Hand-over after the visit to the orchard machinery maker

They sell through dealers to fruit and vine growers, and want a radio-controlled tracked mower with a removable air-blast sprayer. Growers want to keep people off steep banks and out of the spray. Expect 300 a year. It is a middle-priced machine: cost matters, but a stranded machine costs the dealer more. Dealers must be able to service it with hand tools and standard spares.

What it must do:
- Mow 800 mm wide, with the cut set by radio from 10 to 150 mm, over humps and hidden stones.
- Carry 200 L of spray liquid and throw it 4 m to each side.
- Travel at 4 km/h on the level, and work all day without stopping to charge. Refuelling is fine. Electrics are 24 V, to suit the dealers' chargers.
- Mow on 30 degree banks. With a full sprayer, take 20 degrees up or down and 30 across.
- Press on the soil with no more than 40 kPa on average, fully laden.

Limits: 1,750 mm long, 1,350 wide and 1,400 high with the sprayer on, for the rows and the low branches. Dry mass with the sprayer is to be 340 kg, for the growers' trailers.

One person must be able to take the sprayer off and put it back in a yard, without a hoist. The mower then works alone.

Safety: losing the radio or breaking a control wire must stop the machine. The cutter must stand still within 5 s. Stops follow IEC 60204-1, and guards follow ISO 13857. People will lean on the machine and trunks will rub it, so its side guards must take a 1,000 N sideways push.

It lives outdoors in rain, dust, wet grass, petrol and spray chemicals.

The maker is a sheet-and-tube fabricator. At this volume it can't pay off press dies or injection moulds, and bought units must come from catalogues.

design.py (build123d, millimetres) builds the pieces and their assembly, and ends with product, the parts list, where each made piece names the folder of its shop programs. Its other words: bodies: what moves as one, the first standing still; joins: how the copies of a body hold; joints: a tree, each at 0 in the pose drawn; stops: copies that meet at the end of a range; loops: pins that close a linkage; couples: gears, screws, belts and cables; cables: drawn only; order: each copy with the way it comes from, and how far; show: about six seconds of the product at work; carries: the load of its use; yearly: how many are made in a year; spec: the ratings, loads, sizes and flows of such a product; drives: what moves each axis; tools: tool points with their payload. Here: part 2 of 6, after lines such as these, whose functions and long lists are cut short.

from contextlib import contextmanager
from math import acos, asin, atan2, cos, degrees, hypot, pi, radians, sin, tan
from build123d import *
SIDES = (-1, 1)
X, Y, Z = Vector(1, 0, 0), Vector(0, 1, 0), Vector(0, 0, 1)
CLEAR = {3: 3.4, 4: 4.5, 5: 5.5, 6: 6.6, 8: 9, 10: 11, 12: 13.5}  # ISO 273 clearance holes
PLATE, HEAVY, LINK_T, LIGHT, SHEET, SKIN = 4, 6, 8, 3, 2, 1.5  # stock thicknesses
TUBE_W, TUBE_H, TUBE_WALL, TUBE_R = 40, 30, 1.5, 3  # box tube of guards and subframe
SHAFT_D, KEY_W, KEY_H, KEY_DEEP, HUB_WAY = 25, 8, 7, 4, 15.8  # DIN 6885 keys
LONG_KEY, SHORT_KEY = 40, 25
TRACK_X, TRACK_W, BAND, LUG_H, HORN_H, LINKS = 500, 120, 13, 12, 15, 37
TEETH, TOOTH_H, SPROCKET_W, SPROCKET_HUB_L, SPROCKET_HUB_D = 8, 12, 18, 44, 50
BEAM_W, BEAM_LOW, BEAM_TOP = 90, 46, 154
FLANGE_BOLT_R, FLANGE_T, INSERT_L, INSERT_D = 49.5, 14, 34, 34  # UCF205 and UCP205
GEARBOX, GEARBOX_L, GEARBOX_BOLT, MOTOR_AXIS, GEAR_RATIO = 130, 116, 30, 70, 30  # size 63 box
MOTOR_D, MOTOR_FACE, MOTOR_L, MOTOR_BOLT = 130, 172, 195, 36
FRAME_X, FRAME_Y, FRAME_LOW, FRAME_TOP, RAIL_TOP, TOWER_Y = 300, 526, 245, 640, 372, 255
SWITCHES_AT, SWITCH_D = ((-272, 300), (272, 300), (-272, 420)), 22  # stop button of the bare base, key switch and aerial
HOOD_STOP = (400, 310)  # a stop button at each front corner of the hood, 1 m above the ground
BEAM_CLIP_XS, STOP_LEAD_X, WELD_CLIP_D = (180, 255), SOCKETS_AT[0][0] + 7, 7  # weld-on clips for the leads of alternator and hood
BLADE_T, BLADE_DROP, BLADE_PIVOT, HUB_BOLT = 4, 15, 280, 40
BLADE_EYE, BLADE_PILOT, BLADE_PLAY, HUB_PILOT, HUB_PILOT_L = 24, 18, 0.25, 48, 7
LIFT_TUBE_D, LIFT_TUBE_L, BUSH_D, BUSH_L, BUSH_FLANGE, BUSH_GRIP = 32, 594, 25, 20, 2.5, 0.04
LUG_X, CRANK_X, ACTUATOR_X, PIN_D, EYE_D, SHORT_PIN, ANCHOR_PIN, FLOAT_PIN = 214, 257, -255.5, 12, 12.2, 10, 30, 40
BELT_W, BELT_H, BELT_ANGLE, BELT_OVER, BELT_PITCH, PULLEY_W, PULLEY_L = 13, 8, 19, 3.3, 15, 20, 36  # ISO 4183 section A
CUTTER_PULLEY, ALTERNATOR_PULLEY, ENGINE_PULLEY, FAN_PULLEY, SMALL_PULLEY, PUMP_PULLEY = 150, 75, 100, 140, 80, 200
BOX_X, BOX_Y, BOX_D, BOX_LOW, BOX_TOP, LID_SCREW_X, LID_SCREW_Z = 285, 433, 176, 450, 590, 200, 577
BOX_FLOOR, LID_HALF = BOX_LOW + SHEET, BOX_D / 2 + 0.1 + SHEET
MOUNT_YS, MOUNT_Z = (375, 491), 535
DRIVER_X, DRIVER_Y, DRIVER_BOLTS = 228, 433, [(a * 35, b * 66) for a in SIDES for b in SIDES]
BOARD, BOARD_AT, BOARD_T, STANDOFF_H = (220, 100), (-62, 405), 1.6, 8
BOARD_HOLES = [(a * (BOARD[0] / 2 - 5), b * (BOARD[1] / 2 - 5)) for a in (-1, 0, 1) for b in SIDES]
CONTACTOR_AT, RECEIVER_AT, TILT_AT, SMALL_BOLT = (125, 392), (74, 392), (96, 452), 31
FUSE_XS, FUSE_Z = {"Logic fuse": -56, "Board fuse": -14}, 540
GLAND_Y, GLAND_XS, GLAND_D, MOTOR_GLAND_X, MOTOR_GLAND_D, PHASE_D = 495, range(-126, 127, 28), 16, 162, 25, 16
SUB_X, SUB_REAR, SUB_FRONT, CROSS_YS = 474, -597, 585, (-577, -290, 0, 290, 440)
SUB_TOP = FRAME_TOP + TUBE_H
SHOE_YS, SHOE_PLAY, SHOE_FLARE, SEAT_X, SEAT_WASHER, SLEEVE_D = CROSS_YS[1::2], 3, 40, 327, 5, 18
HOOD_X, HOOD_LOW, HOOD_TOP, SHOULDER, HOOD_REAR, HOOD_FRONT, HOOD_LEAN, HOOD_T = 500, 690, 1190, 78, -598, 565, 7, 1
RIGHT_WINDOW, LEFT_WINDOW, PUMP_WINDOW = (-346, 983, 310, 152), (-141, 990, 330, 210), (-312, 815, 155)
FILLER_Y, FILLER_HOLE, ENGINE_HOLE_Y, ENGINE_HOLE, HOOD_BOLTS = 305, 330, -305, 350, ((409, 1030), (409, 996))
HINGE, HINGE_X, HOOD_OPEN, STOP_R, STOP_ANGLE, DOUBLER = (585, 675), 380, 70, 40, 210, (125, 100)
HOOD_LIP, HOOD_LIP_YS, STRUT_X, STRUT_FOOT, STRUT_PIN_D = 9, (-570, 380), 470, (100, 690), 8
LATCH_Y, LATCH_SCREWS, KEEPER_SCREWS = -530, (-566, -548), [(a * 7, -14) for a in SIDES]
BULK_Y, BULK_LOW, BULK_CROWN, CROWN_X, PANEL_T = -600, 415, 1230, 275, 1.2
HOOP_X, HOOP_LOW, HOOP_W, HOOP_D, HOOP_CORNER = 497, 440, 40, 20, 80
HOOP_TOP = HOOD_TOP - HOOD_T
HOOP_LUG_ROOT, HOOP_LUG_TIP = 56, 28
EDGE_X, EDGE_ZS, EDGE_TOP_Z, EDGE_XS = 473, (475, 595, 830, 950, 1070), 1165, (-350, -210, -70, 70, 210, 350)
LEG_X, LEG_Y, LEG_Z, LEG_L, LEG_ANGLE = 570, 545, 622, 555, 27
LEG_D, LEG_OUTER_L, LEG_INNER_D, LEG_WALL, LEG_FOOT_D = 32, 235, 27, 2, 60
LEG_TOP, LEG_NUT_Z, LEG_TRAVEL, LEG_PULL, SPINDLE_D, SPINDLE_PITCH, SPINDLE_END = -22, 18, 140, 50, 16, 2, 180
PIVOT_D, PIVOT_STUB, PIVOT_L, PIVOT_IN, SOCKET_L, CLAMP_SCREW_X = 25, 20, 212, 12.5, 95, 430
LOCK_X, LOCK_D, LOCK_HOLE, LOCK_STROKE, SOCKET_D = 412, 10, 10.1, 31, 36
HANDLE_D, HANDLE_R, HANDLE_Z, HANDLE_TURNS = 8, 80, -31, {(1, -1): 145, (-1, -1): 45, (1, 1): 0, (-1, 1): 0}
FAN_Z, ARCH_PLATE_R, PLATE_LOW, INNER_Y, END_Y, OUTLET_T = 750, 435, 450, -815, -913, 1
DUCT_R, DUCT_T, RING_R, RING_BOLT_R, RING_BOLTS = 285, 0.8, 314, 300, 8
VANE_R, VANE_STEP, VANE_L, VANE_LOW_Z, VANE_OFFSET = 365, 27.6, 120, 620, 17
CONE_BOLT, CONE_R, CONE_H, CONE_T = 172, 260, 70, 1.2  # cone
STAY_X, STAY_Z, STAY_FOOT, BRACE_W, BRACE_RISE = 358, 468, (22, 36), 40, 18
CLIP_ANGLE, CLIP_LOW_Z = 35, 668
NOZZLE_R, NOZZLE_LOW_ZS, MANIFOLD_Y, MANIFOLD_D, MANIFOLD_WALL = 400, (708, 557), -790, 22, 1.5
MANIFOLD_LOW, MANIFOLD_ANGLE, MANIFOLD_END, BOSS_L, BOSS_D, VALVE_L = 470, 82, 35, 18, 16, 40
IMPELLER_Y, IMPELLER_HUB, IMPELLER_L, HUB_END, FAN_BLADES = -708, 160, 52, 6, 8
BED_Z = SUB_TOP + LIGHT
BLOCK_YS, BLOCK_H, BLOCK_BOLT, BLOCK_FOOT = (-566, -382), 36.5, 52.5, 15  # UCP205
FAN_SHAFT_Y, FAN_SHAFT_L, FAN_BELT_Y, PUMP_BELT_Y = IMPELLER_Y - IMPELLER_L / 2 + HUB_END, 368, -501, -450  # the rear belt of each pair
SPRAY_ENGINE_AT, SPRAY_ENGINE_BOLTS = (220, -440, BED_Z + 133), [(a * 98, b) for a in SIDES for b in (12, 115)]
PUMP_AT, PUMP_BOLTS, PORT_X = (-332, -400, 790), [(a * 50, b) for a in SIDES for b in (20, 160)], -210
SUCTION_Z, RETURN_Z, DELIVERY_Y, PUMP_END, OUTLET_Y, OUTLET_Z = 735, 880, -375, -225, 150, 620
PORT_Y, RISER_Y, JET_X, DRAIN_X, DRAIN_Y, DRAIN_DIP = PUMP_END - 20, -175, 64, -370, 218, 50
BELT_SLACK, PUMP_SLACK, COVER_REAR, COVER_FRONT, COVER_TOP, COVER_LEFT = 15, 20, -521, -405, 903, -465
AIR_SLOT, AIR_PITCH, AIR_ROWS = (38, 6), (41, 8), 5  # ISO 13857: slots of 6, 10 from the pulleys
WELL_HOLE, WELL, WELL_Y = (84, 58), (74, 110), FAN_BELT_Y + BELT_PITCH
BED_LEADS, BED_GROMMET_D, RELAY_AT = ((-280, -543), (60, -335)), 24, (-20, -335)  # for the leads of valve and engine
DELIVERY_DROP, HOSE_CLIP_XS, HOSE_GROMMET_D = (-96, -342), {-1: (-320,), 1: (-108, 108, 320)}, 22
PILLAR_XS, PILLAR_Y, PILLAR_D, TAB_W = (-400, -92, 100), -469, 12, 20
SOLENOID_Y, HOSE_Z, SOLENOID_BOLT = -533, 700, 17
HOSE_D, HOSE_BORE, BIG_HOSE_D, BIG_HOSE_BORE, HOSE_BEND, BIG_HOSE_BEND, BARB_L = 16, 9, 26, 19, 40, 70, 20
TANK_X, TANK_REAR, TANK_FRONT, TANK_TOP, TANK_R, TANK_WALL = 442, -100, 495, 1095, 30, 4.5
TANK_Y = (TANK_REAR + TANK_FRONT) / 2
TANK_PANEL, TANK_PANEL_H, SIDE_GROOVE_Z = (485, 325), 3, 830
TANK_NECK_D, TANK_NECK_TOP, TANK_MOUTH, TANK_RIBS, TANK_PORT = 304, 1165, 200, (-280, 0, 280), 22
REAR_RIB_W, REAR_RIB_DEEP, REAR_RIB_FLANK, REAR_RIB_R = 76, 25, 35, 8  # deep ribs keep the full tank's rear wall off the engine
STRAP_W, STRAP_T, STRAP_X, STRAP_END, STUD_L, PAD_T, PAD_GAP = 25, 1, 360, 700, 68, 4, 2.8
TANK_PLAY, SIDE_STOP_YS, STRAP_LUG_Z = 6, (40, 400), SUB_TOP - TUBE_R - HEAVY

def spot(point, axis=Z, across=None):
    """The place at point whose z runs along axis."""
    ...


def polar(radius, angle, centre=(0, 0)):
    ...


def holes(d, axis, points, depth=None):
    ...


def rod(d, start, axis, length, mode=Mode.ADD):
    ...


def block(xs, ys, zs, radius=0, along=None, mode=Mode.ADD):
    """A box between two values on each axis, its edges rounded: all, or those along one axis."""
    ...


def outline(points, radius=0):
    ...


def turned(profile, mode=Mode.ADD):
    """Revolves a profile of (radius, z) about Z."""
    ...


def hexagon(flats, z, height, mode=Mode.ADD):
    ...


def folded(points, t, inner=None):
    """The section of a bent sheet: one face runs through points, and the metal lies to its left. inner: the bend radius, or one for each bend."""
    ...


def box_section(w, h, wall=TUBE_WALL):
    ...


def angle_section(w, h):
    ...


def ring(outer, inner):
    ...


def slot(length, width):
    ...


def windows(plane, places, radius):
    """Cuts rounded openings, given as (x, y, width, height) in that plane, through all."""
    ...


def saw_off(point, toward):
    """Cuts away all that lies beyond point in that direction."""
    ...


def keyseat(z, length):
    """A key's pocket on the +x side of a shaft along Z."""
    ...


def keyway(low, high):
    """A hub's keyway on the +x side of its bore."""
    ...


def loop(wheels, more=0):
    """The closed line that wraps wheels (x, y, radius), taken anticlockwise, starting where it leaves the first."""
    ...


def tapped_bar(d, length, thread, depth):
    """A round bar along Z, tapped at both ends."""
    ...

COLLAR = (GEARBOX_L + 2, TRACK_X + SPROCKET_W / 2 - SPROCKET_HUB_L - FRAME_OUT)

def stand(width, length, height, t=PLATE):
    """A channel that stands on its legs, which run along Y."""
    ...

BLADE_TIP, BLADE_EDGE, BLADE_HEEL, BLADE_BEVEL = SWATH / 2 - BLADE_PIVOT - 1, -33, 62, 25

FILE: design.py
def make_cutter_blade(ground=True):
    """Cranked down to the cut; it turns clockwise from above, so its edge looks to -y."""
    with BuildPart() as blade:
        extrude(Plane.XZ * folded([(-25, BLADE_DROP - BLADE_PLAY), (28, BLADE_DROP - BLADE_PLAY), (54, 0), (BLADE_TIP, 0)], BLADE_T, 8), 40, both=True)
        plan = [(-25, -13), (-13, -25), (BLADE_HEEL, -25), (BLADE_HEEL + 8, BLADE_EDGE), (BLADE_TIP, BLADE_EDGE), (BLADE_TIP, 25), (-13, 25), (-25, 13)]
        extrude(outline(plan), 2 * BLADE_DROP, mode=Mode.INTERSECT)
        holes(BLADE_EYE, Z, [(0, 0)])
        if ground:
            bevel = [(BLADE_EDGE, 0), polar(10, BLADE_BEVEL, (BLADE_EDGE, 0)), (BLADE_EDGE, 5)]
            extrude(Plane.YZ.offset(BLADE_HEEL) * outline(bevel), BLADE_TIP, mode=Mode.SUBTRACT)
    return blade.part


# ---------------------------------------------------------------- control box

def around(centre, offsets):
    return [(centre[0] + x, centre[1] + y) for x, y in offsets]


DRIVER_HOLES = [p for s in SIDES for p in around((s * DRIVER_X, DRIVER_Y), DRIVER_BOLTS)]
SMALL_BOLTS = [(0, s * SMALL_BOLT) for s in SIDES]
CROSS_BOLTS = [(y, x) for x, y in SMALL_BOLTS]
UNIT_HOLES = [p for at in (CONTACTOR_AT, RECEIVER_AT) for p in around(at, SMALL_BOLTS)] + around(TILT_AT, CROSS_BOLTS)


def make_control_box():
    rear, front = BOX_Y - BOX_D / 2, BOX_Y + BOX_D / 2
    with BuildPart() as box:
        extrude(Plane.YZ * folded([(rear, BOX_TOP), (rear, BOX_LOW), (front, BOX_LOW), (front, BOX_TOP)], SHEET), BOX_X - SHEET, both=True)
        holes(6.4, Y, [(s * LID_SCREW_X, BOX_Y, LID_SCREW_Z) for s in SIDES])  # M5 clinch nuts
        holes(4.2, Z, [(x, y, BOX_LOW) for x, y in around(BOARD_AT, BOARD_HOLES)])  # M3 clinch standoffs
        holes(CLEAR[4], Z, [(x, y, BOX_LOW) for x, y in DRIVER_HOLES + UNIT_HOLES])
        holes(GLAND_D + 0.4, Z, [(x, GLAND_Y, BOX_LOW) for x in GLAND_XS])
        holes(MOTOR_GLAND_D + 0.4, Z, [(s * MOTOR_GLAND_X, GLAND_Y, BOX_LOW) for s in SIDES])
        holes(SWITCH_D + 0.4, Y, [(x, front, FUSE_Z) for x in FUSE_XS.values()], SHEET)  # the fuses are changed from outside
    return box.part


def make_box_end():
    with BuildPart() as end:
        block((-SHEET / 2, SHEET / 2), (BOX_Y - BOX_D / 2, BOX_Y + BOX_D / 2), (BOX_LOW, BOX_TOP))
        fillet(end.edges().filter_by(Axis.X).group_by(Axis.Z)[0], 2 * SHEET)
        holes(CLEAR[6], X, [(0, y, MOUNT_Z) for y in MOUNT_YS])
    return end.part


LID_X, LID_TOP, LID_LOW = BOX_X + 0.5, BOX_TOP + 2 * SHEET, LID_SCREW_Z - 10


def make_control_lid():
    with BuildPart() as lid:
        extrude(Plane.YZ * folded([(LID_HALF, LID_LOW), (LID_HALF, LID_TOP), (-LID_HALF, LID_TOP), (-LID_HALF, LID_LOW)], SHEET), LID_X, both=True)
        holes(CLEAR[5], Y, [(s * LID_SCREW_X, 0, LID_SCREW_Z) for s in SIDES])
    return lid.part


def make_lid_end():
    with BuildPart() as end:
        block((-SHEET / 2, SHEET / 2), (-LID_HALF, LID_HALF), (LID_LOW, LID_TOP))
        fillet(end.edges().filter_by(Axis.X).group_by(Axis.Z)[-1], 2 * SHEET)
    return end.part


def make_control_board():
    with BuildPart() as board:
        with BuildSketch():
            Rectangle(*BOARD)
        extrude(amount=BOARD_T)
        holes(3.2, Z, BOARD_HOLES)
    return board.part


# ---------------------------------------------------------------- sprayer frame

CROSS_L = 2 * SUB_X - TUBE_W


def make_sub_rail():
    with BuildPart() as rail:
        extrude(Plane.XZ * box_section(TUBE_W, TUBE_H), SUB_REAR - SUB_FRONT)
    return rail.part


def make_cross_tube():
    with BuildPart() as tube:
        extrude(Plane.YZ * box_section(TUBE_W, TUBE_H), CROSS_L / 2, both=True)
        holes(SLEEVE_D + 0.2, Z, [(s * SEAT_X, 0, 0) for s in SIDES])
    return tube.part


def make_crush_sleeve():  # welded through a cross tube, and tapped for the bolt that holds the module down
    r = SLEEVE_D / 2
    with BuildPart() as sleeve:
        turned([(6, 0), (r, 0), (r, TUBE_H - 0.5), (r - 0.5, TUBE_H), (6, TUBE_H)])
    return sleeve.part


def make_module_shoe():  # its flare centres the module between the side plates as the legs let it down
    knee = (0, -20)
    with BuildPart() as shoe:
        extrude(Plane.XZ * folded([polar(26, 270 - SHOE_FLARE, knee), knee, (0, 0)], PLATE), TUBE_W / 2 - TUBE_R, both=True)
    return shoe.part


HOOP_UPRIGHT_L, HOOP_SHOULDER_L, HOOP_BAR_L = HOOP_TOP - HOOP_CORNER - HOOP_LOW, hypot(HOOP_CORNER, HOOP_CORNER), 2 * (HOOP_X - HOOP_CORNER)
MITRE = 22.5


def hoop_angle(length, start, end, thread, bolted):
    """An angle along Z whose wide leg, along X, lies on the bulkhead; start and end are its mitres."""
    with BuildPart() as part:
        extrude(angle_section(HOOP_W, HOOP_D), length)
        if start:
            saw_off((0, 0, 0), (sin(radians(start)), 0, -cos(radians(start))))
        if end:
            saw_off((0, 0, length), (sin(radians(end)), 0, cos(radians(end))))
        holes(CLEAR[thread], Y, [(x, 0, z) for x, z in bolted], LIGHT)
    return part.part


def make_hoop_upright():
    return hoop_angle(HOOP_UPRIGHT_L, 0, MITRE, 6, [(HOOP_X - EDGE_X, z - HOOP_LOW) for z in EDGE_ZS])


def make_hoop_upright_mirrored():
    return hoop_angle(HOOP_UPRIGHT_L, MITRE, 0, 6, [(HOOP_X - EDGE_X, HOOP_LOW + HOOP_UPRIGHT_L - z) for z in EDGE_ZS])


def shoulder(s, y=0):
    """The middle of the hood's shoulder on side s: x runs forward, z out of the sheet."""
    return spot((s * (HOOD_X - SHOULDER / 2), y, HOOD_TOP - SHOULDER / 2), (s, 0, 1), Y)


HOOP_INSET = (HOOD_X + HOOD_TOP - SHOULDER - (HOOP_X + HOOP_TOP - HOOP_CORNER)) * sin(radians(45))
HOOP_MIDDLE = Vector(HOOP_X - HOOP_CORNER / 2, 0, HOOP_TOP - HOOP_CORNER / 2)


def keeper_place(s):
    """On the bulkhead's outer face, at the middle of the hoop's shoulder: y runs out over the edge, z to the rear."""
    return spot((s * HOOP_MIDDLE.X, BULK_Y - PANEL_T, HOOP_MIDDLE.Z), -Y, (1, 0, -s))


def make_hoop_shoulder():
    return hoop_angle(HOOP_SHOULDER_L, MITRE, MITRE, 4, [(-inward, HOOP_SHOULDER_L / 2 + along) for along, inward in KEEPER_SCREWS])


def make_hoop_bar():
    return hoop_angle(HOOP_BAR_L, MITRE, MITRE, 6, [(HOOP_TOP - EDGE_TOP_Z, HOOP_BAR_L / 2 + x) for x in EDGE_XS])


def hoop_lug(reach):
    """Lies behind the bulkhead, and leads a bolt of the fan case into the hoop, whose inner edge is at reach along X."""
    root, tip = HOOP_LUG_ROOT / 2, HOOP_LUG_TIP / 2
    with BuildPart() as lug:
        extrude(outline([(-tip, -tip), (reach, -root), (reach, root), (-tip, tip)]), LIGHT)
        fillet(lug.edges().filter_by(Axis.Z).group_by(Axis.X)[0], 10)
        holes(CLEAR[6], Z, [(0, 0)])
    return lug.part


def make_stay_lug():
    return hoop_lug(HOOP_X - HOOP_W - STAY_X)


def make_brace_lug():
    return hoop_lug(HOOP_TOP - HOOP_W - FAN_Z - VANE_R)


SPRAY_ENGINE_HOLES, PUMP_HOLES = around(SPRAY_ENGINE_AT, SPRAY_ENGINE_BOLTS), around(PUMP_AT, PUMP_BOLTS)
PILLARS = [(x, PILLAR_Y) for x in PILLAR_XS]
COVER_STEP = (SMALL_PULLEY / 2 + 9, SPRAY_ENGINE_AT[1] - 7)  # where the covers step back behind the engine
SOLENOID_HOLES = [(PORT_X + s * SOLENOID_BOLT, SOLENOID_Y + SOLENOID_BOLT) for s in SIDES]


def make_engine_bed():
    with BuildPart() as bed:
        with BuildSketch():
            Polygon((-448, CROSS_YS[0]), (-110, CROSS_YS[0]), (-90, SUB_REAR + 8), (90, SUB_REAR + 8), (110, CROSS_YS[0]), (350, CROSS_YS[0]),
                    (350, -280), (-245, -280), (-245, -215), (-420, -215), (-420, -390), (-448, -390), align=None)
            fillet(vertices(), 10)
            for x, y, w, h in ((-385, -547, 95, 32), (-150, -547, 55, 32), (214, -547, 180, 32), (220, -372, 130, 110), (-182, -358, 120, 80), (PUMP_AT[0], -342, 120, 44)):  # none under the belts
                with Locations((x, y)):
                    RectangleRounded(w, h, 15, mode=Mode.SUBTRACT)
            with Locations((0, WELL_Y)):
                RectangleRounded(*WELL_HOLE, 8, mode=Mode.SUBTRACT)  # lets the belts pass under the fan's pulley
            for points, travel in ((SPRAY_ENGINE_HOLES, BELT_SLACK), (PUMP_HOLES, PUMP_SLACK)):
                with Locations(*points):
                    SlotCenterToCenter(2 * travel, CLEAR[10], mode=Mode.SUBTRACT)  # belt tension
            with Locations(*[(x, COVER_REAR + SKIN / 2) for x in PILLAR_XS], *[(x, COVER_FRONT - SKIN / 2) for x in PILLAR_XS[:2]], (PILLAR_XS[2], COVER_STEP[1] + SKIN / 2)):
                SlotOverall(TAB_W + 4, LIGHT, mode=Mode.SUBTRACT)  # for the belt covers' tabs
        extrude(amount=LIGHT)
        holes(CLEAR[6], Z, SOLENOID_HOLES + PILLARS + [(x, SOLENOID_Y) for s in SIDES for x in HOSE_CLIP_XS[s]])
        holes(HOSE_D + 8, Z, [(PORT_X, SOLENOID_Y)])
        holes(BED_GROMMET_D, Z, [*BED_LEADS, DELIVERY_DROP])
        holes(CLEAR[4], Z, around(RELAY_AT, CROSS_BOLTS))
    return bed.part


def make_belt_well():  # shuts the bed's opening under the fan's pulley against fingers, and drains at its ends
    return stand(*WELL, BELT_H + SKIN, SKIN)


def cover_wall(y, tabs, gaps, span):
    """A belt cover's wall, from y to the front, stands with its tabs in the bed; gaps, as (x, width, top), let it down over shafts and valve.
    Over span it is slotted, so that the fan draws through it."""
    for x in tabs:
        block((x - TAB_W / 2, x + TAB_W / 2), (y, y + SKIN), (BED_Z - 2 * LIGHT, BED_Z))
    for x, width, top in gaps:
        windows(Plane.XZ, [(x, BED_Z, width, 2 * (top - BED_Z))], 12)
    holes(CLEAR[6], Z, [(x, PILLAR_Y, COVER_TOP) for x in tabs])
    (length, wide), (rise, pitch) = AIR_SLOT, AIR_PITCH
    grid = [(x, (BED_Z + COVER_TOP) / 2 + (row - AIR_ROWS // 2) * rise) for x in range(*span, pitch) for row in range(AIR_ROWS)]
    with BuildSketch(mode=Mode.PRIVATE) as slots:
        with Locations(*[(x, z) for x, z in grid if all(abs(x - at) > width / 2 + 2 * pitch or z > top + rise / 2 for at, width, top in gaps)]):
            SlotOverall(length, wide, rotation=90)
    extrude(Plane.XZ.offset(-y) * slots.sketch, 2 * SKIN, both=True, mode=Mode.SUBTRACT)


SHAFT_GAP = (0, SHAFT_D + 8, FAN_Z + SHAFT_D / 2 + 4)
PUMP_GAP = (PUMP_AT[0], SHAFT_D + 2 * PUMP_SLACK + 12, PUMP_AT[2] + SHAFT_D / 2 + 6)  # the pump's case covers it


def make_rear_belt_cover():
    right, front, relief = SPRAY_ENGINE_AT[0] + ENGINE_PULLEY / 2 + 25, COVER_STEP[1] - 2, 2 * SKIN + 2
    with BuildPart() as cover:
        extrude(Plane.YZ.offset(COVER_LEFT + relief) * folded([(front, COVER_TOP), (COVER_REAR, COVER_TOP), (COVER_REAR, BED_Z)], SKIN), right - COVER_LEFT - 2 * relief)
        ends = [(COVER_LEFT, COVER_FRONT - 2 * SKIN), (COVER_LEFT, COVER_REAR), (right, COVER_REAR), (right, front)]
        extrude(Plane.XY.offset(BED_Z) * folded(ends, SKIN), COVER_TOP - relief - BED_Z)
        cover_wall(COVER_REAR, PILLAR_XS, [SHAFT_GAP, (PORT_X, 58, BED_Z + SOLENOID_H + 3)], (-280, 280))
    return cover.part


def make_front_belt_cover():
    top, (right, rear), relief = COVER_TOP + SKIN, COVER_STEP, 2 * SKIN + 2
    with BuildPart() as cover:
        extrude(Plane.YZ.offset(COVER_LEFT) * folded([(COVER_FRONT, BED_Z), (COVER_FRONT, top), (PILLAR_Y - 12, top)], SKIN), right - relief - COVER_LEFT)
        extrude(Plane.XY.offset(BED_Z) * folded([(right, rear), (right, COVER_FRONT), (0, COVER_FRONT)], SKIN), top - relief - BED_Z)
        cover_wall(COVER_FRONT - SKIN, PILLAR_XS[:2], [SHAFT_GAP, PUMP_GAP], (-256, 40))
    return cover.part


def make_cover_filler():  # closes the belts' room between the front cover and the engine
    top, (left, y) = COVER_TOP + SKIN, COVER_STEP
    with BuildPart() as filler:
        extrude(Plane.YZ.offset(left + 0.5) * folded([(y + SKIN, BED_Z), (y + SKIN, top), (PILLAR_Y - 12, top)], SKIN), SPRAY_ENGINE_AT[0] - BELT_SLACK - SHAFT_D - left)
        cover_wall(y, PILLAR_XS[2:], [], (60, 110))
    return filler.part


PILLAR_L = COVER_TOP - SKIN - BED_Z


def make_cover_pillar():
    return tapped_bar(PILLAR_D, PILLAR_L, 6, 16)


def make_bearing_pedestal():
    with BuildPart() as pedestal:
        add(stand(160, 42, FAN_Z - BLOCK_H - BED_Z))
        holes(CLEAR[10], Z, [(s * BLOCK_BOLT, 0) for s in SIDES])
    return pedestal.part


STOP_AT = polar(STOP_R, STOP_ANGLE)


def tank_horn(u, z):
    """The upstand that keeps the tank from sliding, with its face at u; it rises from an edge at z."""
    return [(u + 15, z), (u + 12, z + 66), (u + 4, z + 66), (u, z + 58), (u, z + 18), (u - 18, z)]


def make_hinge_bracket():  # also the tank's front stop
    root, low, high = CROSS_YS[-1] + TUBE_W / 2 - HINGE[0], FRAME_TOP + TUBE_R - HINGE[1], SUB_TOP - TUBE_R - HINGE[1]
    with BuildPart() as bracket:
        with BuildSketch(Plane.YZ):
            Polygon((root, low), (-5, low), (14, -6), (-12, 8), (-26, high), *tank_horn(TANK_FRONT + TANK_PLAY - HINGE[0], high), (root, high), align=None)
            Circle(16)
        extrude(amount=LINK_T / 2, both=True)
        holes(10, X, [(0, 0, 0)])
        holes(8, X, [(0, *STOP_AT)])
    return bracket.part


def hood_front_y(z):
    return HOOD_FRONT + (z - HOOD_LOW) * tan(radians(HOOD_LEAN))


def make_hinge_leaf():  # its finger meets the bracket's stop screw with the hood open
    finger = STOP_ANGLE + degrees(asin((10 + 6.5) / STOP_R)) + HOOD_OPEN
    on_hood = [(hood_front_y(z) + HOOD_T / cos(radians(HOOD_LEAN)) - HINGE[0], z - HINGE[1]) for z in (HOOD_LOW + 80, HOOD_LOW + 2)]
    with BuildPart() as leaf:
        with BuildSketch(Plane.YZ):
            Polygon((-16, 0), (16, 0), (on_hood[0][0] + 12, on_hood[0][1]), *on_hood, align=None)
            Circle(17)
            with Locations(polar(STOP_R / 2, finger)):
                SlotCenterToCenter(STOP_R, 20, rotation=finger)
        extrude(amount=LINK_T / 2, both=True)
        holes(EYE_D, X, [(0, 0, 0)])
    return leaf.part


def make_hinge_doubler():  # leads a leaf's load to the hood's side
    with BuildPart() as doubler:
        extrude(folded([(0, -22), (0, 0), (-DOUBLER[0], 0)], LIGHT), DOUBLER[1] / 2, both=True)
    return doubler.part


def make_strut_lug():
    with BuildPart() as lug:
        block((-LINK_T, 0), (-15, 15), (SUB_TOP - STRUT_FOOT[1], 12))
        fillet(lug.edges().filter_by(Axis.X).group_by(Axis.Z)[-1], 11)
        holes(6, X, [(0, 0, 0)])
    return lug.part


def make_strut_doubler():
    y, z = HOOD_BOLTS[0]
    with BuildPart() as doubler:
        block((-LIGHT, 0), (y - 35, y + 35), (z - 50, z + 35), 8, Axis.X)
        holes(CLEAR[6], X, [(0, *at) for at in HOOD_BOLTS])
    return doubler.part


STRUT_POST_L = HOOD_X - HOOD_T - LIGHT - STRUT_X - SHORT_PIN / 2


def make_strut_post():
    with BuildPart() as post:
        turned([(3, 0), (9, 0), (9, STRUT_POST_L - 0.5), (8.5, STRUT_POST_L), (3, STRUT_POST_L)])
    return post.part


HOOD_BEND = 8
HOOD_SECTION = [(HOOD_X, HOOD_LOW), (HOOD_X, HOOD_TOP - SHOULDER), (HOOD_X - SHOULDER, HOOD_TOP)]
HOOD_SECTION += [(-x, z) for x, z in HOOD_SECTION[::-1]]


def make_hood():
    with BuildPart() as hood:
        extrude(Plane.XZ * folded(HOOD_SECTION, HOOD_T, HOOD_BEND), 700, both=True)
        with BuildSketch(Plane.YZ) as side:
            Polygon((HOOD_REAR, HOOD_LOW), (HOOD_FRONT, HOOD_LOW), (hood_front_y(HOOD_TOP + 10), HOOD_TOP + 10), (HOOD_REAR, HOOD_TOP + 10), align=None)
            fillet(side.vertices().sort_by_distance((HOOD_REAR, HOOD_LOW))[0], 20)
        extrude(amount=HOOD_X + 10, both=True, mode=Mode.INTERSECT)
        for s in SIDES:  # lips stiffen the lower edges and give the hands a hold
            lip = [(s * (HOOD_X - HOOD_LIP), HOOD_LOW - 4), (s * HOOD_X, HOOD_LOW - 4), (s * HOOD_X, HOOD_LOW)]
            extrude(Plane.XZ.offset(-HOOD_LIP_YS[1]) * folded(lip[::s], HOOD_T), HOOD_LIP_YS[1] - HOOD_LIP_YS[0])
        with BuildSketch(Plane.YZ.offset(HOOD_X)):
            with Locations(RIGHT_WINDOW[:2]):
                SlotOverall(*RIGHT_WINDOW[2:])
            with Locations(*HOOD_BOLTS):
                Circle(CLEAR[6] / 2)
        with BuildSketch(Plane.YZ.offset(-HOOD_X)):
            with Locations(LEFT_WINDOW[:2]):
                SlotOverall(*LEFT_WINDOW[2:])
            with Locations(PUMP_WINDOW[:2]):
                Circle(PUMP_WINDOW[2] / 2)
        with BuildSketch(Plane.XY.offset(HOOD_TOP)):
            with Locations((0, FILLER_Y)):
                Circle(FILLER_HOLE / 2)
            with Locations((0, ENGINE_HOLE_Y)):
                Circle(ENGINE_HOLE / 2)
        extrude(amount=HOOD_T, both=True, mode=Mode.SUBTRACT)
        with Locations(*[shoulder(s, y) for s in SIDES for y in LATCH_SCREWS]):
            Hole(CLEAR[4] / 2, 2 * HOOD_T)
    return hood.part


def make_hood_front():
    with BuildPart() as front:
        extrude(Plane.XZ * outline([(x, (z - HOOD_LOW) / cos(radians(HOOD_LEAN))) for x, z in HOOD_SECTION], HOOD_BEND + HOOD_T), -HOOD_T)
        holes(SWITCH_D + 0.4, Y, [(s * HOOD_STOP[0], 0, HOOD_STOP[1]) for s in SIDES])
    return front.part


# ---------------------------------------------------------------- parking legs: each lies along Z, with its pivot toward -x

def make_leg_socket():
    r, big = PIVOT_D / 2 + 0.05, SOCKET_D / 2
    with BuildPart() as socket:
        turned([(r + 0.5, 0), (big - 0.5, 0), (big, 0.5), (big, SOCKET_L - 0.5), (big - 0.5, SOCKET_L), (r + 0.5, SOCKET_L), (r, SOCKET_L - 0.5), (r, 0.5)])
        rod(8, (0, 0, SOCKET_SCREW), X, 20, Mode.SUBTRACT)
        holes(LOCK_HOLE, Y, [(0, 0, SOCKET_LOCK)])
    return socket.part


SOCKET_END = SUB_X + TUBE_W / 2
SOCKET_SCREW, SOCKET_LOCK = SOCKET_END - CLAMP_SCREW_X, SOCKET_END - LOCK_X
GROOVE_D, GROOVE_FROM = 22, LEG_X - PIVOT_IN - CLAMP_SCREW_X - 4


def lock_holes(hand):
    """Where the lock pin passes through a pivot, whose x runs down its leg: stowed, and drawn out upright."""
    z = LEG_X - PIVOT_IN - LOCK_X
    return [(Z * z, Vector(polar(1, -hand * LEG_ANGLE))), (Z * (z + LEG_PULL), Y)]


def make_leg_pivot(hand=1):
    """The clamp screw bears in its groove, which lets the leg be drawn out to clear the hood."""
    r, a, b = PIVOT_D / 2, GROOVE_FROM, GROOVE_FROM + LEG_PULL + 8
    with BuildPart() as pivot:
        turned([(0, 0), (PIVOT_STUB / 2 - 0.5, 0), (PIVOT_STUB / 2, 0.5), (PIVOT_STUB / 2, 4), (r, 8), (r, a), (GROOVE_D / 2, a), (GROOVE_D / 2, b), (r, b), (r, PIVOT_L - 1), (r - 1, PIVOT_L), (0, PIVOT_L)])
        for at, way in lock_holes(hand):
            holes(LOCK_HOLE, way, [at])
    return pivot.part


def make_leg_pivot_mirrored():
    return make_leg_pivot(-1)


GUIDE_Z, GUIDE_W = LEG_NUT_Z + 6, 8.8


def make_leg_outer():
    with BuildPart() as tube:
        extrude(Plane.XY.offset(LEG_TOP) * ring(LEG_D, LEG_D - 2 * LEG_WALL), LEG_OUTER_L - LEG_TOP)
        rod(PIVOT_STUB + 0.2, (0, 0, 0), -X, LEG_D, Mode.SUBTRACT)
        extrude(Plane((0, 0, GUIDE_Z + LEG_TRAVEL / 2), x_dir=Z, z_dir=-X) * slot(LEG_TRAVEL + GUIDE_W, GUIDE_W), LEG_D, mode=Mode.SUBTRACT)
    return tube.part


JOURNAL_D, CAP_T = 14, 4


def make_leg_cap():
    r, spigot = JOURNAL_D / 2 + 0.1, LEG_D / 2 - LEG_WALL - 0.1
    with BuildPart() as cap:
        turned([(r, -CAP_T), (LEG_D / 2 - 1, -CAP_T), (LEG_D / 2, 1 - CAP_T), (LEG_D / 2, 0), (spigot, 0), (spigot, CAP_T - 0.5), (spigot - 0.5, CAP_T), (r, CAP_T)])
    return cap.part


NUT_FLANGE, NUT_FLANGE_D = 12, LEG_D - 2 * LEG_WALL - 0.4
INNER_L = LEG_L - PLATE - LEG_NUT_Z - NUT_FLANGE


def make_leg_nut():
    r, spigot = NUT_FLANGE_D / 2, LEG_INNER_D / 2 - LEG_WALL - 0.1
    with BuildPart() as nut:
        turned([(SPINDLE_D / 2, 0), (r - 0.5, 0), (r, 0.5), (r, NUT_FLANGE), (spigot, NUT_FLANGE), (spigot, 21.5), (spigot - 0.5, 22), (SPINDLE_D / 2, 22)])
        rod(5, (0, 0, GUIDE_Z - LEG_NUT_Z), -X, LEG_D, Mode.SUBTRACT)
    return nut.part


def make_leg_inner():
    with BuildPart() as tube:
        extrude(ring(LEG_INNER_D, LEG_INNER_D - 2 * LEG_WALL), INNER_L)
    return tube.part


def make_leg_foot():
    with BuildPart() as foot:
        extrude(ring(LEG_FOOT_D, 6), PLATE)
    return foot.part


SPINDLE_TOP, SPINDLE_COLLAR = HANDLE_Z - 14, LEG_TOP + CAP_T


def make_leg_spindle():
    r, j, c = SPINDLE_D / 2, JOURNAL_D / 2, SPINDLE_COLLAR
    with BuildPart() as spindle:
        turned([(0, HANDLE_Z), (3, HANDLE_Z), (3, SPINDLE_TOP), (j - 0.5, SPINDLE_TOP), (j, SPINDLE_TOP + 0.5), (j, c), (11.5, c), (11.5, c + 6), (r, c + 6),
                (r, SPINDLE_END - 1.5), (r - 1.5, SPINDLE_END), (0, SPINDLE_END)])
        holes(HANDLE_D + 0.2, Y, [(0, 0, HANDLE_Z)])
    return spindle.part


HANDLE_TAIL, HANDLE_RISE, HANDLE_BEND, GRIP_L = 12, 68, 14, 50


def make_leg_crank():
    with BuildPart() as crank:
        with BuildLine() as path:
            FilletPolyline((0, -HANDLE_TAIL, 0), (0, HANDLE_R, 0), (0, HANDLE_R, -HANDLE_RISE), radius=HANDLE_BEND)
        with BuildSketch(Plane.XZ.offset(HANDLE_TAIL)):
            Circle(HANDLE_D / 2)
        sweep(path=path.wire())
    return crank.part


# ---------------------------------------------------------------- fan section: plates stand in XZ about the fan's axis

def clock(radius, angle):
    """A point at that angle from the top of the fan, and the way that leads outward there."""
    way = Vector(sin(radians(angle)), 0, cos(radians(angle)))
    return way * radius, way


VANES = [clock(VANE_R, k * VANE_STEP) for k in range(-3, 4)]
VANES += [(Vector(s * VANES[-1][0].X, 0, VANE_LOW_Z - FAN_Z), X * s) for s in SIDES]
NOZZLES = {s: [clock(NOZZLE_R, s * (k + 0.5) * VANE_STEP) for k in range(3)] + [(Vector(s * NOZZLE_R, 0, z - FAN_Z), X * s) for z in NOZZLE_LOW_ZS] for s in SIDES}

FEEDS = {s: clock(NOZZLE_R, s * 3 * VANE_STEP)[0] for s in SIDES}
RING_HOLES = [clock(RING_BOLT_R, 360 * k / RING_BOLTS)[0] for k in range(RING_BOLTS)]
CONE_HOLES = [Vector(a * CONE_BOLT, 0, b * CONE_BOLT) for a in SIDES for b in SIDES]
STAYS = [Vector(s * STAY_X, 0, STAY_Z - FAN_Z) for s in SIDES]
EDGE_SCREWS = [Vector(s * EDGE_X, 0, z - FAN_Z) for s in SIDES for z in EDGE_ZS] + [Vector(x, 0, EDGE_TOP_Z - FAN_Z) for x in EDGE_XS]
KEEPER_HOLES = [(keeper_place(s) * Pos(x, y)).position for s in SIDES for x, y in KEEPER_SCREWS]
GUARD_SCREWS, BRACE_SCREW = [at for at, _ in VANES if abs(at.X) > 1], Z * VANE_R
OUTLET_GUARD_SCREWS = RING_HOLES[1::2]
PIPE_CLIPS = {s: [clock(NOZZLE_R, s * CLIP_ANGLE), (Vector(s * NOZZLE_R, 0, CLIP_LOW_Z - FAN_Z), X * s)] for s in SIDES}


def make_bulkhead():
    """Closes the hood's rear end, round the fan's intake."""
    top, low = HOOD_TOP - FAN_Z, BULK_LOW - FAN_Z
    with BuildPart() as bulkhead:
        with BuildSketch(Plane.XZ) as sketch:
            with BuildLine():
                Polyline((-CROWN_X, top), (SHOULDER - HOOD_X, top), (-HOOD_X, top - SHOULDER), (-HOOD_X, low), (HOOD_X, low), (HOOD_X, top - SHOULDER), (HOOD_X - SHOULDER, top), (CROWN_X, top))
                ThreePointArc((CROWN_X, top), (0, BULK_CROWN - FAN_Z), (-CROWN_X, top))
            make_face()
            fillet(sketch.vertices().group_by(Axis.Y)[0], 12)
        extrude(amount=PANEL_T)
        holes(2 * (DUCT_R - DUCT_T), Y, [(0, 0, 0)])
        holes(CLEAR[6], Y, EDGE_SCREWS + RING_HOLES + STAYS + GUARD_SCREWS + [BRACE_SCREW])
        holes(CLEAR[4], Y, [(p.X, 0, p.Z - FAN_Z) for p in KEEPER_HOLES])
        holes(HOSE_GROMMET_D, Y, [(FEEDS[s].X, 0, HOSE_Z - FAN_Z) for s in SIDES])
    return bulkhead.part


DUCT_L = BULK_Y - PANEL_T - (INNER_Y + PANEL_T)


def make_duct():
    with BuildPart() as duct:
        extrude(ring(2 * DUCT_R, 2 * (DUCT_R - DUCT_T)), DUCT_L)
    return duct.part


def make_duct_ring():
    with BuildPart() as flange:
        extrude(Plane.XZ * ring(2 * RING_R, 2 * DUCT_R + 0.3), SHEET)
        holes(CLEAR[6], Y, RING_HOLES)
    return flange.part


def arched_plate(t):
    with BuildPart() as plate:
        with BuildSketch(Plane.XZ):
            with BuildLine():
                Polyline((-ARCH_PLATE_R, 0), (-ARCH_PLATE_R, PLATE_LOW - FAN_Z), (ARCH_PLATE_R, PLATE_LOW - FAN_Z), (ARCH_PLATE_R, 0))
                ThreePointArc((ARCH_PLATE_R, 0), (0, ARCH_PLATE_R), (-ARCH_PLATE_R, 0))
            make_face()
            fillet(vertices().group_by(Axis.Y)[0], 3)
        extrude(amount=t)
        holes(CLEAR[8], Y, [at for at, _ in VANES])
        holes(CLEAR[6], Y, STAYS)
    return plate.part


def make_inner_plate():
    with BuildPart() as plate:
        add(arched_plate(PANEL_T))
        holes(2 * (DUCT_R - DUCT_T), Y, [(0, 0, 0)])
        holes(CLEAR[6], Y, OUTLET_GUARD_SCREWS + [at for s in SIDES for at, _ in PIPE_CLIPS[s]])
        holes(17, Y, [at for s in SIDES for at, _ in NOZZLES[s]])  # the G1/4 shanks float by 1.8 each way
    return plate.part


def make_end_plate():
    with BuildPart() as plate:
        add(arched_plate(OUTLET_T))
        holes(CLEAR[8], Y, CONE_HOLES)
    return plate.part


def outlet_channel(length, flange, hole, holes_at):
    """A channel that spans the air outlet: its web lies on z = 0, its flanges on the two plates."""
    half = (INNER_Y - END_Y) / 2
    with BuildPart() as channel:
        extrude(Plane.YZ * folded([(-half, flange), (-half, 0), (half, 0), (half, flange)], OUTLET_T), length / 2, both=True)
        holes(hole, Y, holes_at)
    return channel.part


def make_vane():
    return outlet_channel(VANE_L, VANE_OFFSET + 14, CLEAR[8], [(0, 0, VANE_OFFSET)])


def make_outlet_floor():
    return outlet_channel(2 * ARCH_PLATE_R - 8, 30, CLEAR[6], [(s * STAY_X, 0, STAY_Z - PLATE_LOW) for s in SIDES])


CONE_PROFILE = [(CONE_R, 0), (CONE_R - 38, 0), (70, CONE_H), (0, CONE_H)]


def cone_section():
    return folded(CONE_PROFILE[::-1], CONE_T, 12)


def make_deflector_cone():  # turns the air outward
    with BuildPart() as cone:
        revolve(Plane.XZ * cone_section(), Axis.Z)
        holes(CLEAR[8], Z, [(p.X, p.Z) for p in CONE_HOLES])
    return cone.part


STAY_L = DUCT_L - LIGHT


def make_stay():
    return tapped_bar(12, STAY_L, 6, 16)


def make_stay_foot():
    """Spreads a stay's thrust on the bulkhead."""
    width, height = STAY_FOOT
    with BuildPart() as foot:
        block((-width / 2, width / 2), (-LIGHT, 0), (width / 2 - height, width / 2), 3, Axis.Y)
        holes(CLEAR[6], Y, [(0, 0, 0)])
    return foot.part


def make_top_brace():
    with BuildPart() as brace:
        extrude(Plane.YZ * folded([(0, -16), (0, BRACE_RISE), (-DUCT_L, BRACE_RISE)], SHEET), BRACE_W / 2, both=True)
        holes(CLEAR[6], Y, [(0, 0, 0)])
    return brace.part


MANIFOLD_BEND = polar(NOZZLE_R, MANIFOLD_ANGLE)
MANIFOLD_TIP = polar(MANIFOLD_END, 90 + MANIFOLD_ANGLE, MANIFOLD_BEND)


def make_manifold(hand=1):
    foot = (NOZZLE_R, MANIFOLD_LOW - FAN_Z)
    with BuildPart() as manifold:
        with BuildLine(Plane.XZ) as path:
            Line(foot, (NOZZLE_R, 0))
            CenterArc((0, 0), NOZZLE_R, 0, MANIFOLD_ANGLE)
            Line(MANIFOLD_BEND, MANIFOLD_TIP)
        sweep(Pos(foot[0], 0, foot[1]) * ring(MANIFOLD_D, MANIFOLD_D - 2 * MANIFOLD_WALL), path.wire())
        for at, way in [(at, -Y) for at, _ in NOZZLES[1]] + [(FEEDS[1], Y)]:
            rod(BOSS_D + 0.2, at, way, MANIFOLD_D, Mode.SUBTRACT)
        if hand < 0:
            mirror(about=Plane.YZ, mode=Mode.REPLACE)
    return manifold.part


def make_manifold_mirrored():
    return make_manifold(-1)


def make_manifold_cap():
    with BuildPart() as cap:
        rod(MANIFOLD_D, (0, 0, 0), Z, SHEET)
    return cap.part


BELT_KEYS = [y + (PULLEY_L + BELT_PITCH - PULLEY_W) / 2 for y in (FAN_BELT_Y, PUMP_BELT_Y)]
FAN_KEYS = [(IMPELLER_L / 2, SHORT_KEY)] + [(y - FAN_SHAFT_Y, LONG_KEY) for y in BELT_KEYS]


def make_fan_shaft():
    with BuildPart() as shaft:
        rod(SHAFT_D, (0, 0, 0), Z, FAN_SHAFT_L)
        for z, length in FAN_KEYS:
            keyseat(z, length)
        holes(10, Z, [(0, 0, 0)], 26)
    return shaft.part


def tank_body():
    """The tank's outside: a rounded box with stiffening grooves and a raised panel on each side, and the boss for the lid's ring."""
    y, z, depth, height = TANK_Y, (SUB_TOP + TANK_TOP) / 2, TANK_FRONT - TANK_REAR, TANK_TOP - SUB_TOP
    rib_l = height - 3 * TANK_R
    grooves = [((x, TANK_FRONT, z), -Y, Z, rib_l) for x in TANK_RIBS]
    grooves += [((s * (TANK_X + TANK_PANEL_H), y, SIDE_GROOVE_Z), X * -s, Y, depth + 100) for s in SIDES]
    grooves += [((x, y, z + s * height / 2), Z * -s, Y, depth + 100) for s in SIDES for x in TANK_RIBS if x or s < 0]
    grooves += [((0, TANK_REAR + 130, TANK_TOP), -Z, X, 680)]
    with BuildPart() as body:
        block((-TANK_X, TANK_X), (TANK_REAR, TANK_FRONT), (SUB_TOP, TANK_TOP), TANK_R)
        rod(TANK_NECK_D, (0, FILLER_Y, TANK_TOP), Z, TANK_NECK_TOP - TANK_TOP)
        for k, radius in enumerate((6, 10)):
            fillet(body.edges().filter_by(GeomType.CIRCLE).filter_by(lambda edge: abs(edge.radius - TANK_NECK_D / 2) < 1).sort_by(Axis.Z)[-k], radius)
        with BuildSketch(mode=Mode.PRIVATE) as panel:
            RectangleRounded(*TANK_PANEL, 20)
        for s in SIDES:
            extrude(Plane((s * TANK_X, y, z), x_dir=Y, z_dir=X * s) * panel.sketch, TANK_PANEL_H, taper=72)
        for middle, inward, along, length in grooves:
            extrude(Plane(Vector(middle) - inward, x_dir=along, z_dir=inward) * slot(length, 80), 7, taper=72, mode=Mode.SUBTRACT)
        for x in TANK_RIBS:
            extrude(Plane((x, TANK_REAR, z), x_dir=Z, z_dir=Y) * slot(rib_l, REAR_RIB_W), REAR_RIB_DEEP, taper=REAR_RIB_FLANK, mode=Mode.SUBTRACT)
            mouth, *_, root = body.edges(Select.LAST).group_by(Axis.Y)
            fillet(mouth + root, REAR_RIB_R)
    return body.part


def make_liquid_tank():  # 200 L
    with BuildPart() as tank:
        add(tank_body())
        offset(amount=-TANK_WALL, mode=Mode.SUBTRACT)
        holes(TANK_MOUTH, Z, [(0, FILLER_Y, TANK_NECK_TOP)], 2 * TANK_WALL)
        holes(TANK_PORT, Y, [(JET_X, TANK_REAR, SUCTION_Z)], 2 * TANK_WALL)  # the bypass stirs along the floor
        holes(TANK_PORT, -Z, [(PORT_X, OUTLET_Y, SUB_TOP)], 2 * TANK_WALL)
    return tank.part


STOP_REACH = CROSS_YS[2] - TUBE_W / 2 - TANK_REAR + TANK_PLAY


def make_tank_stop():  # behind the tank; it reaches out along X
    low, high, u = TUBE_R - TUBE_H, -TUBE_R, STOP_REACH
    with BuildPart() as stop:
        extrude(Plane.XZ * outline([(0, low), (u, low), (u + 15, low + 12), *tank_horn(u, high), (0, high)]), LINK_T / 2, both=True)
    return stop.part


def make_side_stop():
    with BuildPart() as stop:
        block((-HEAVY / 2, HEAVY / 2), (-18, 18), (FRAME_TOP + TUBE_R, SUB_TOP + 50))
        fillet(stop.edges().filter_by(Axis.X).group_by(Axis.Z)[-1], 10)
    return stop.part


def make_strap_lug():
    with BuildPart() as lug:
        block((-12, HINGE_X - LINK_T / 2 - STRAP_X), (-14, 14), (0, HEAVY))
        fillet(lug.edges().filter_by(Axis.Z).group_by(Axis.X)[0], 8)
        holes(CLEAR[8], Z, [(0, 0)])
    return lug.part


def make_hose_hanger():
    with BuildPart() as hanger:
        block((-21, 21), (-LIGHT / 2, LIGHT / 2), (-21, FRAME_TOP - OUTLET_Z))
        fillet(hanger.edges().filter_by(Axis.Y).group_by(Axis.Z)[0], 15)
        holes(BIG_HOSE_D + 1, Y, [(0, 0, 0)])
    return hanger.part


# ---------------------------------------------------------------- standard parts

HEX = {4: (7, 2.8, 3.2), 6: (10, 4, 5.2), 8: (13, 5.3, 6.8), 10: (16, 6.4, 8.4), 12: (18, 7.5, 10.8)}  # across flats, head, nut
ROUND_HEADS = {"Cap screw": {4: (7, 4, 3), 5: (8.5, 5, 4), 6: (10, 6, 5), 8: (13, 8, 6)}, "Button screw": {4: (7.6, 2.2, 2.5), 5: (9.5, 2.75, 3), 6: (10.5, 3.3, 4), 8: (14, 4.4, 5), 10: (17.5, 5.5, 6)},
               "Pan screw": {3: (5.6, 2.4, 2)}}  # across, high, key


def hex_body(flats, height):
    hexagon(flats, 0, height)
    r, edge = flats / 2, flats * 0.06
    turned([(0, 0), (r, 0), (r * 1.16, edge), (r * 1.16, height - edge), (r, height), (0, height)], Mode.INTERSECT)


def shank(d, length, top=0):
    turned([(0, top), (d / 2, top), (d / 2, top + 0.6 - length), (d / 2 - 0.6, top - length), (0, top - length)])


def make_bolt(d, length):
    with BuildPart() as bolt:
        hex_body(*HEX[d][:2])
        shank(d, length)
    return bolt.part


def make_screw(kind, d, length):
    across, high, key = ROUND_HEADS[kind][d]
    r, top = across / 2, across / 2 - 0.4 if kind == "Cap screw" else across * 0.28
    with BuildPart() as screw:
        turned([(0, 0), (r, 0), (r, high * 0.2), (r if kind == "Cap screw" else r * 0.8, high * (0.9 if kind == "Cap screw" else 0.6)), (top, high), (0, high)])
        shank(d, length)
        hexagon(key, high * 0.45, high, Mode.SUBTRACT)
    return screw.part


def make_set_screw(d, length):
    with BuildPart() as screw:
        shank(d, length)
        hexagon(d / 2, -length / 3, length, Mode.SUBTRACT)
    return screw.part


def make_nut(d, flats=None, height=None):
    with BuildPart() as nut:
        hex_body(flats or HEX[d][0], height or HEX[d][2])
        holes(d, Z, [(0, 0)])
    return nut.part


def make_lock_nut(d):
    flats, _, height = HEX[d]
    top = height + max(d * 0.3, 1.8)
    with BuildPart() as nut:
        hex_body(flats, height)
        turned([(0, height), (flats * 0.47, height), (flats * 0.4, top), (0, top)])
        holes(d, Z, [(0, 0)])
    return nut.part


def make_sleeve(outer, inner, length):
    """Washers, bearing rings and standoffs."""
    with BuildPart() as sleeve:
        extrude(ring(outer, inner), length)
    return sleeve.part


def make_stud(d, length):
    with BuildPart() as stud:
        shank(d, length)
    return stud.part


SHOULDER_SCREWS = {12: (18, 9, 6, 10, 16.4), 8: (13, 5.5, 4, 6, 11)}  # head across and high, key, thread and its length


def make_shoulder_screw(length, d=PIN_D):
    """ISO 7379; its origin is the shoulder that bears on the work."""
    across, high, key, *thread = SHOULDER_SCREWS[d]
    with BuildPart() as screw:
        rod(d - 0.05, (0, 0, 0), Z, length)
        rod(across, (0, 0, length), Z, high)
        shank(*thread)
        hexagon(key, length + high / 2, high, Mode.SUBTRACT)
    return screw.part


def make_key(length):
    with BuildPart() as key:
        extrude(Plane((SHAFT_D / 2 - KEY_DEEP, 0, 0), x_dir=Z, z_dir=X) * slot(length, KEY_W), KEY_H)
    return key.part


def make_clinch_nut():
    with BuildPart() as nut:
        turned([(2.5, -0.9), (3.2, -0.9), (3.2, 0), (4.35, 0), (4.35, 2), (2.5, 2)])
    return nut.part


def make_gland(d, bore, thread=8):
    r = d / 2
    with BuildPart() as gland:
        hexagon(d + 3, 0, 3.5)
        turned([(0, -thread), (r, -thread), (r, 0), (r - 0.4, 3.5), (r - 0.4, 5.5), (r + 2.6, 5.5), (r + 2.6, 19), (r - 0.4, 25), (0, 25)])
        holes(bore, Z, [(0, 0)])
    return gland.part


def make_lift_bush():
    r = (BUSH_D + BUSH_GRIP) / 2
    with BuildPart() as bush:
        turned([(10.05, BUSH_FLANGE), (16, BUSH_FLANGE), (16, 0), (r, 0), (r, 0.5 - BUSH_L), (r - 0.5, -BUSH_L), (10.05, -BUSH_L)])
    return bush.part


PLUNGER_L, PLUNGER_COLLAR = 48, (3, 7)


def make_plunger_sleeve():
    """Stands on z = 0, the socket's outside."""
    r, (low, high) = LOCK_D / 2 + 0.05, PLUNGER_COLLAR
    with BuildPart() as sleeve:
        turned([(r, 0), (9, 0), (9, PLUNGER_L), (r, PLUNGER_L), (r, high + LOCK_STROKE), (7.1, high + LOCK_STROKE), (7.1, low), (r, low)])
    return sleeve.part


def make_plunger_pin():
    """Goes right through the pivot and into the far wall of the socket."""
    r, (low, high), tip, knob = LOCK_D / 2 - 0.02, PLUNGER_COLLAR, 1 - SOCKET_D, PLUNGER_L + 0.5
    with BuildPart() as pin:
        turned([(0, tip), (r - 0.6, tip), (r, tip + 0.6), (r, low), (7, low), (7, high), (r, high), (r, knob), (8, knob), (8, knob + 8), (12, knob + 11), (12, knob + 16), (0, knob + 18)])
    return pin.part


def make_cable_clip():
    """Its foot lies on x = 0, with its bolt at the origin."""
    with BuildPart() as clip:
        extrude(Plane.XZ * folded([(0, 9), (0, -11), (15, -11), (15, -54), (0.5, -54)], SKIN), 8, both=True)
        holes(CLEAR[6], X, [(0, 0, 0)])
    return clip.part


def make_weld_clip():
    """Its foot lies on z = 0; its tongue is sleeved after coating and bent over a lead that runs along Y."""
    r = WELD_CLIP_D / 2
    with BuildPart() as clip:
        extrude(Plane.XZ * folded([(-18, 0), (-r, 0), (-r, WELD_CLIP_D), (r, WELD_CLIP_D), (r, 0.5)], 1, (1, 3, 3)), 5, both=True)
    return clip.part


def make_lid_gasket():
    """3 mm of foam, stuck in the lid; the box's rim presses 1 mm into it."""
    with BuildPart() as gasket:
        block((-BOX_X, BOX_X), (-BOX_D / 2, BOX_D / 2), (BOX_TOP - 1, BOX_TOP + SHEET))
        fillet(gasket.edges().filter_by(Axis.X).group_by(Axis.Z)[-1], SHEET)
        windows(Plane.XY, [(0, 0, 2 * BOX_X - 20, BOX_D - 20)], 3)
    return gasket.part


def make_strap_pad():
    """Hangs from its strap at its free thickness."""
    with BuildPart() as pad:
        block((-22, 22), (-STRAP_W / 2, STRAP_W / 2), (-PAD_T, 0))
    return pad.part


def make_rubber_mount():
    with BuildPart() as mount:
        rod(25, (0, 0, 0), Z, FRAME_X - BOX_X)
        holes(6, Z, [(0, 0, 0), (0, 0, FRAME_X - BOX_X)], 7)
    return mount.part


INSERT_SCREW = INSERT_L - 5


def make_bearing_insert():
    """The inner ring of a UC205 insert, with the hole for its set screw."""
    with BuildPart() as insert:
        turned([(SHAFT_D / 2, 0), (INSERT_D / 2, 0), (INSERT_D / 2, 9), (20, 10), (20, 18), (INSERT_D / 2, 19), (INSERT_D / 2, INSERT_L), (SHAFT_D / 2, INSERT_L)])
        rod(6, (0, 0, INSERT_SCREW), Y, INSERT_D, Mode.SUBTRACT)
    return insert.part


def bearing_room():
    r = INSERT_D / 2 + 0.1
    turned([(0, -10), (r, -10), (r, 8.9), (20.1, 9.9), (20.1, 18.1), (r, 19.1), (r, 40), (0, 40)], Mode.SUBTRACT)


FLANGE_BACK = TRACK_X + BEAM_W / 2 - (TRACK_X + SPROCKET_W / 2) - INSERT_L


def make_flange_housing():
    with BuildPart() as housing:
        with BuildSketch(Plane.XY.offset(-FLANGE_BACK)):
            RectangleRounded(95, 95, 12.5, rotation=45)
        extrude(amount=FLANGE_T)
        rod(66, (0, 0, 0), Z, 24)
        bearing_room()
        holes(12, Z, [polar(FLANGE_BOLT_R, 90 * k) for k in range(4)])
    return housing.part


def make_pillow_housing():
    with BuildPart() as housing:
        block((-70, 70), (-BLOCK_H, BLOCK_FOOT - BLOCK_H), (-5, 33), 10, Axis.Y)
        block((-34, 34), (-BLOCK_H, 0), (4, 24))
        rod(68, (0, 0, 4), Z, 20)
        bearing_room()
        holes(13, Y, [(s * BLOCK_BOLT, 0, 14) for s in SIDES])
    return housing.part


def make_bearing_cap():
    with BuildPart() as cap:
        turned([(0, 40), (29, 40), (34, 24), (34, 20), (35.5, 20), (35.5, 24), (30, 41.5), (0, 41.5)])
        block((-40, 40), (-40, BLOCK_FOOT - BLOCK_H + 0.5), (0, 33.5), mode=Mode.SUBTRACT)
        block((-40, 40), (-40, 0), (0, 24), mode=Mode.SUBTRACT)
    return cap.part


def grooves(d, z, count=1):
    """The rim of a pulley of datum diameter d, from below; its first V-groove lies at z."""
    r, narrow, zs = d / 2 + BELT_OVER, BELT_W / 2 - 12 * tan(radians(BELT_ANGLE)), [z + k * BELT_PITCH for k in range(count)]
    flanks = [p for at in zs for p in ((r, at - BELT_W / 2), (r - 12, at - narrow), (r - 12, at + narrow), (r, at + BELT_W / 2))]
    return [(r, z - PULLEY_W / 2), *flanks, (r, zs[-1] + PULLEY_W / 2)]


PULLEY_SCREW = 28 + BELT_PITCH


def make_pulley(d, count=2):
    """A twin pulley has a hub with a set screw; the single one is clamped between a shoulder and the clutch."""
    width, length = (PULLEY_W + BELT_PITCH, PULLEY_L + BELT_PITCH) if count > 1 else (PULLEY_W, PULLEY_W)
    web = [(d / 2 - 14, width), (d / 2 - 16, 7), (25, 7)] if d > 110 else [(25, width)]
    with BuildPart() as pulley:
        turned([(SHAFT_D / 2, 0), *grooves(d, PULLEY_W / 2, count), *web, (25, length), (SHAFT_D / 2, length)])
        keyway(0, length)
        if count > 1:
            rod(8, (0, 0, PULLEY_SCREW), Y, 26, Mode.SUBTRACT)
    return pulley.part


def make_belt(first, second, span):
    """Round a pulley at the origin and one at span along X."""
    path = loop([(0, 0, first / 2), (span, 0, second / 2)], BELT_OVER)
    narrow = BELT_W / 2 - BELT_H * tan(radians(BELT_ANGLE))
    section = outline([(-BELT_W / 2, 0), (BELT_W / 2, 0), (narrow, BELT_H), (-narrow, BELT_H)])
    with BuildPart() as belt:
        sweep(Plane(path @ 0, x_dir=-Z, z_dir=path % 0) * section, path)
    return belt.part


# ---------------------------------------------------------------- bought units, by their catalogue sizes

GEARBOX_HOLES = [(a * GEARBOX_BOLT, b * GEARBOX_BOLT) for a in SIDES for b in SIDES]
MOTOR_HOLES = [(a * MOTOR_BOLT, b * MOTOR_BOLT) for a in SIDES for b in SIDES]


def make_gearbox_case():
    """Its foot lies on z = 0, its output runs along Z, and its input stands up along X."""
    half = GEARBOX / 2
    with BuildPart() as case:
        block((-half, half), (-half, half), (0, GEARBOX_L - 6), 18, Axis.Z)
        rod(95, (0, 0, 0), Z, GEARBOX_L)
        for k in range(3):
            block((-half - 3, half + 3), (-half - 3, half + 3), (6 + 12 * k, 11 + 12 * k), 21, Axis.Z)
        rod(58, (0, 0, MOTOR_AXIS), X, MOTOR_FACE)
        rod(MOTOR_D - 6, (MOTOR_FACE, 0, MOTOR_AXIS), -X, 12)
        rod(112, (0, 0, 22), Z, GEARBOX_L - 34, Mode.SUBTRACT)
        holes(40.2, Z, [(0, 0)])
        rod(36.2, (0, 0, MOTOR_AXIS), X, MOTOR_FACE, Mode.SUBTRACT)
        rod(47.2, (MOTOR_FACE - 49.9, 0, MOTOR_AXIS), -X, 30.2, Mode.SUBTRACT)
        holes(8, Z, GEARBOX_HOLES, 16)
        holes(CLEAR[8], X, [(MOTOR_FACE, a, MOTOR_AXIS + b) for a, b in MOTOR_HOLES], 12)
    return case.part


def make_gearbox_output():
    with BuildPart() as output:
        turned([(SHAFT_D / 2, 2), (20, 2), (20, 22.2), (24, 22.2), (24, 36), (54, 36), (54, MOTOR_AXIS - 19), (24, MOTOR_AXIS - 19), (24, GEARBOX_L - 12.2), (20, GEARBOX_L - 12.2),
                (20, COLLAR[0]), (SHAFT_D / 2, COLLAR[0])])
        keyway(0, COLLAR[0])
    return output.part


def make_gearbox_input():
    """Along Z, down from the motor's flange."""
    with BuildPart() as pinion:
        rod(36, (0, 0, -3), -Z, MOTOR_FACE - 33)
        rod(47, (0, 0, -50), -Z, 30)  # its bearings
        rod(19, (0, 0, 0), -Z, 42, Mode.SUBTRACT)
        block((0, 12.3), (-3, 3), (0, -42), mode=Mode.SUBTRACT)
    return pinion.part


MOTOR_PLUG, MOTOR_GLAND = (MOTOR_D / 2 + 24, 80), MOTOR_D / 2 + 6
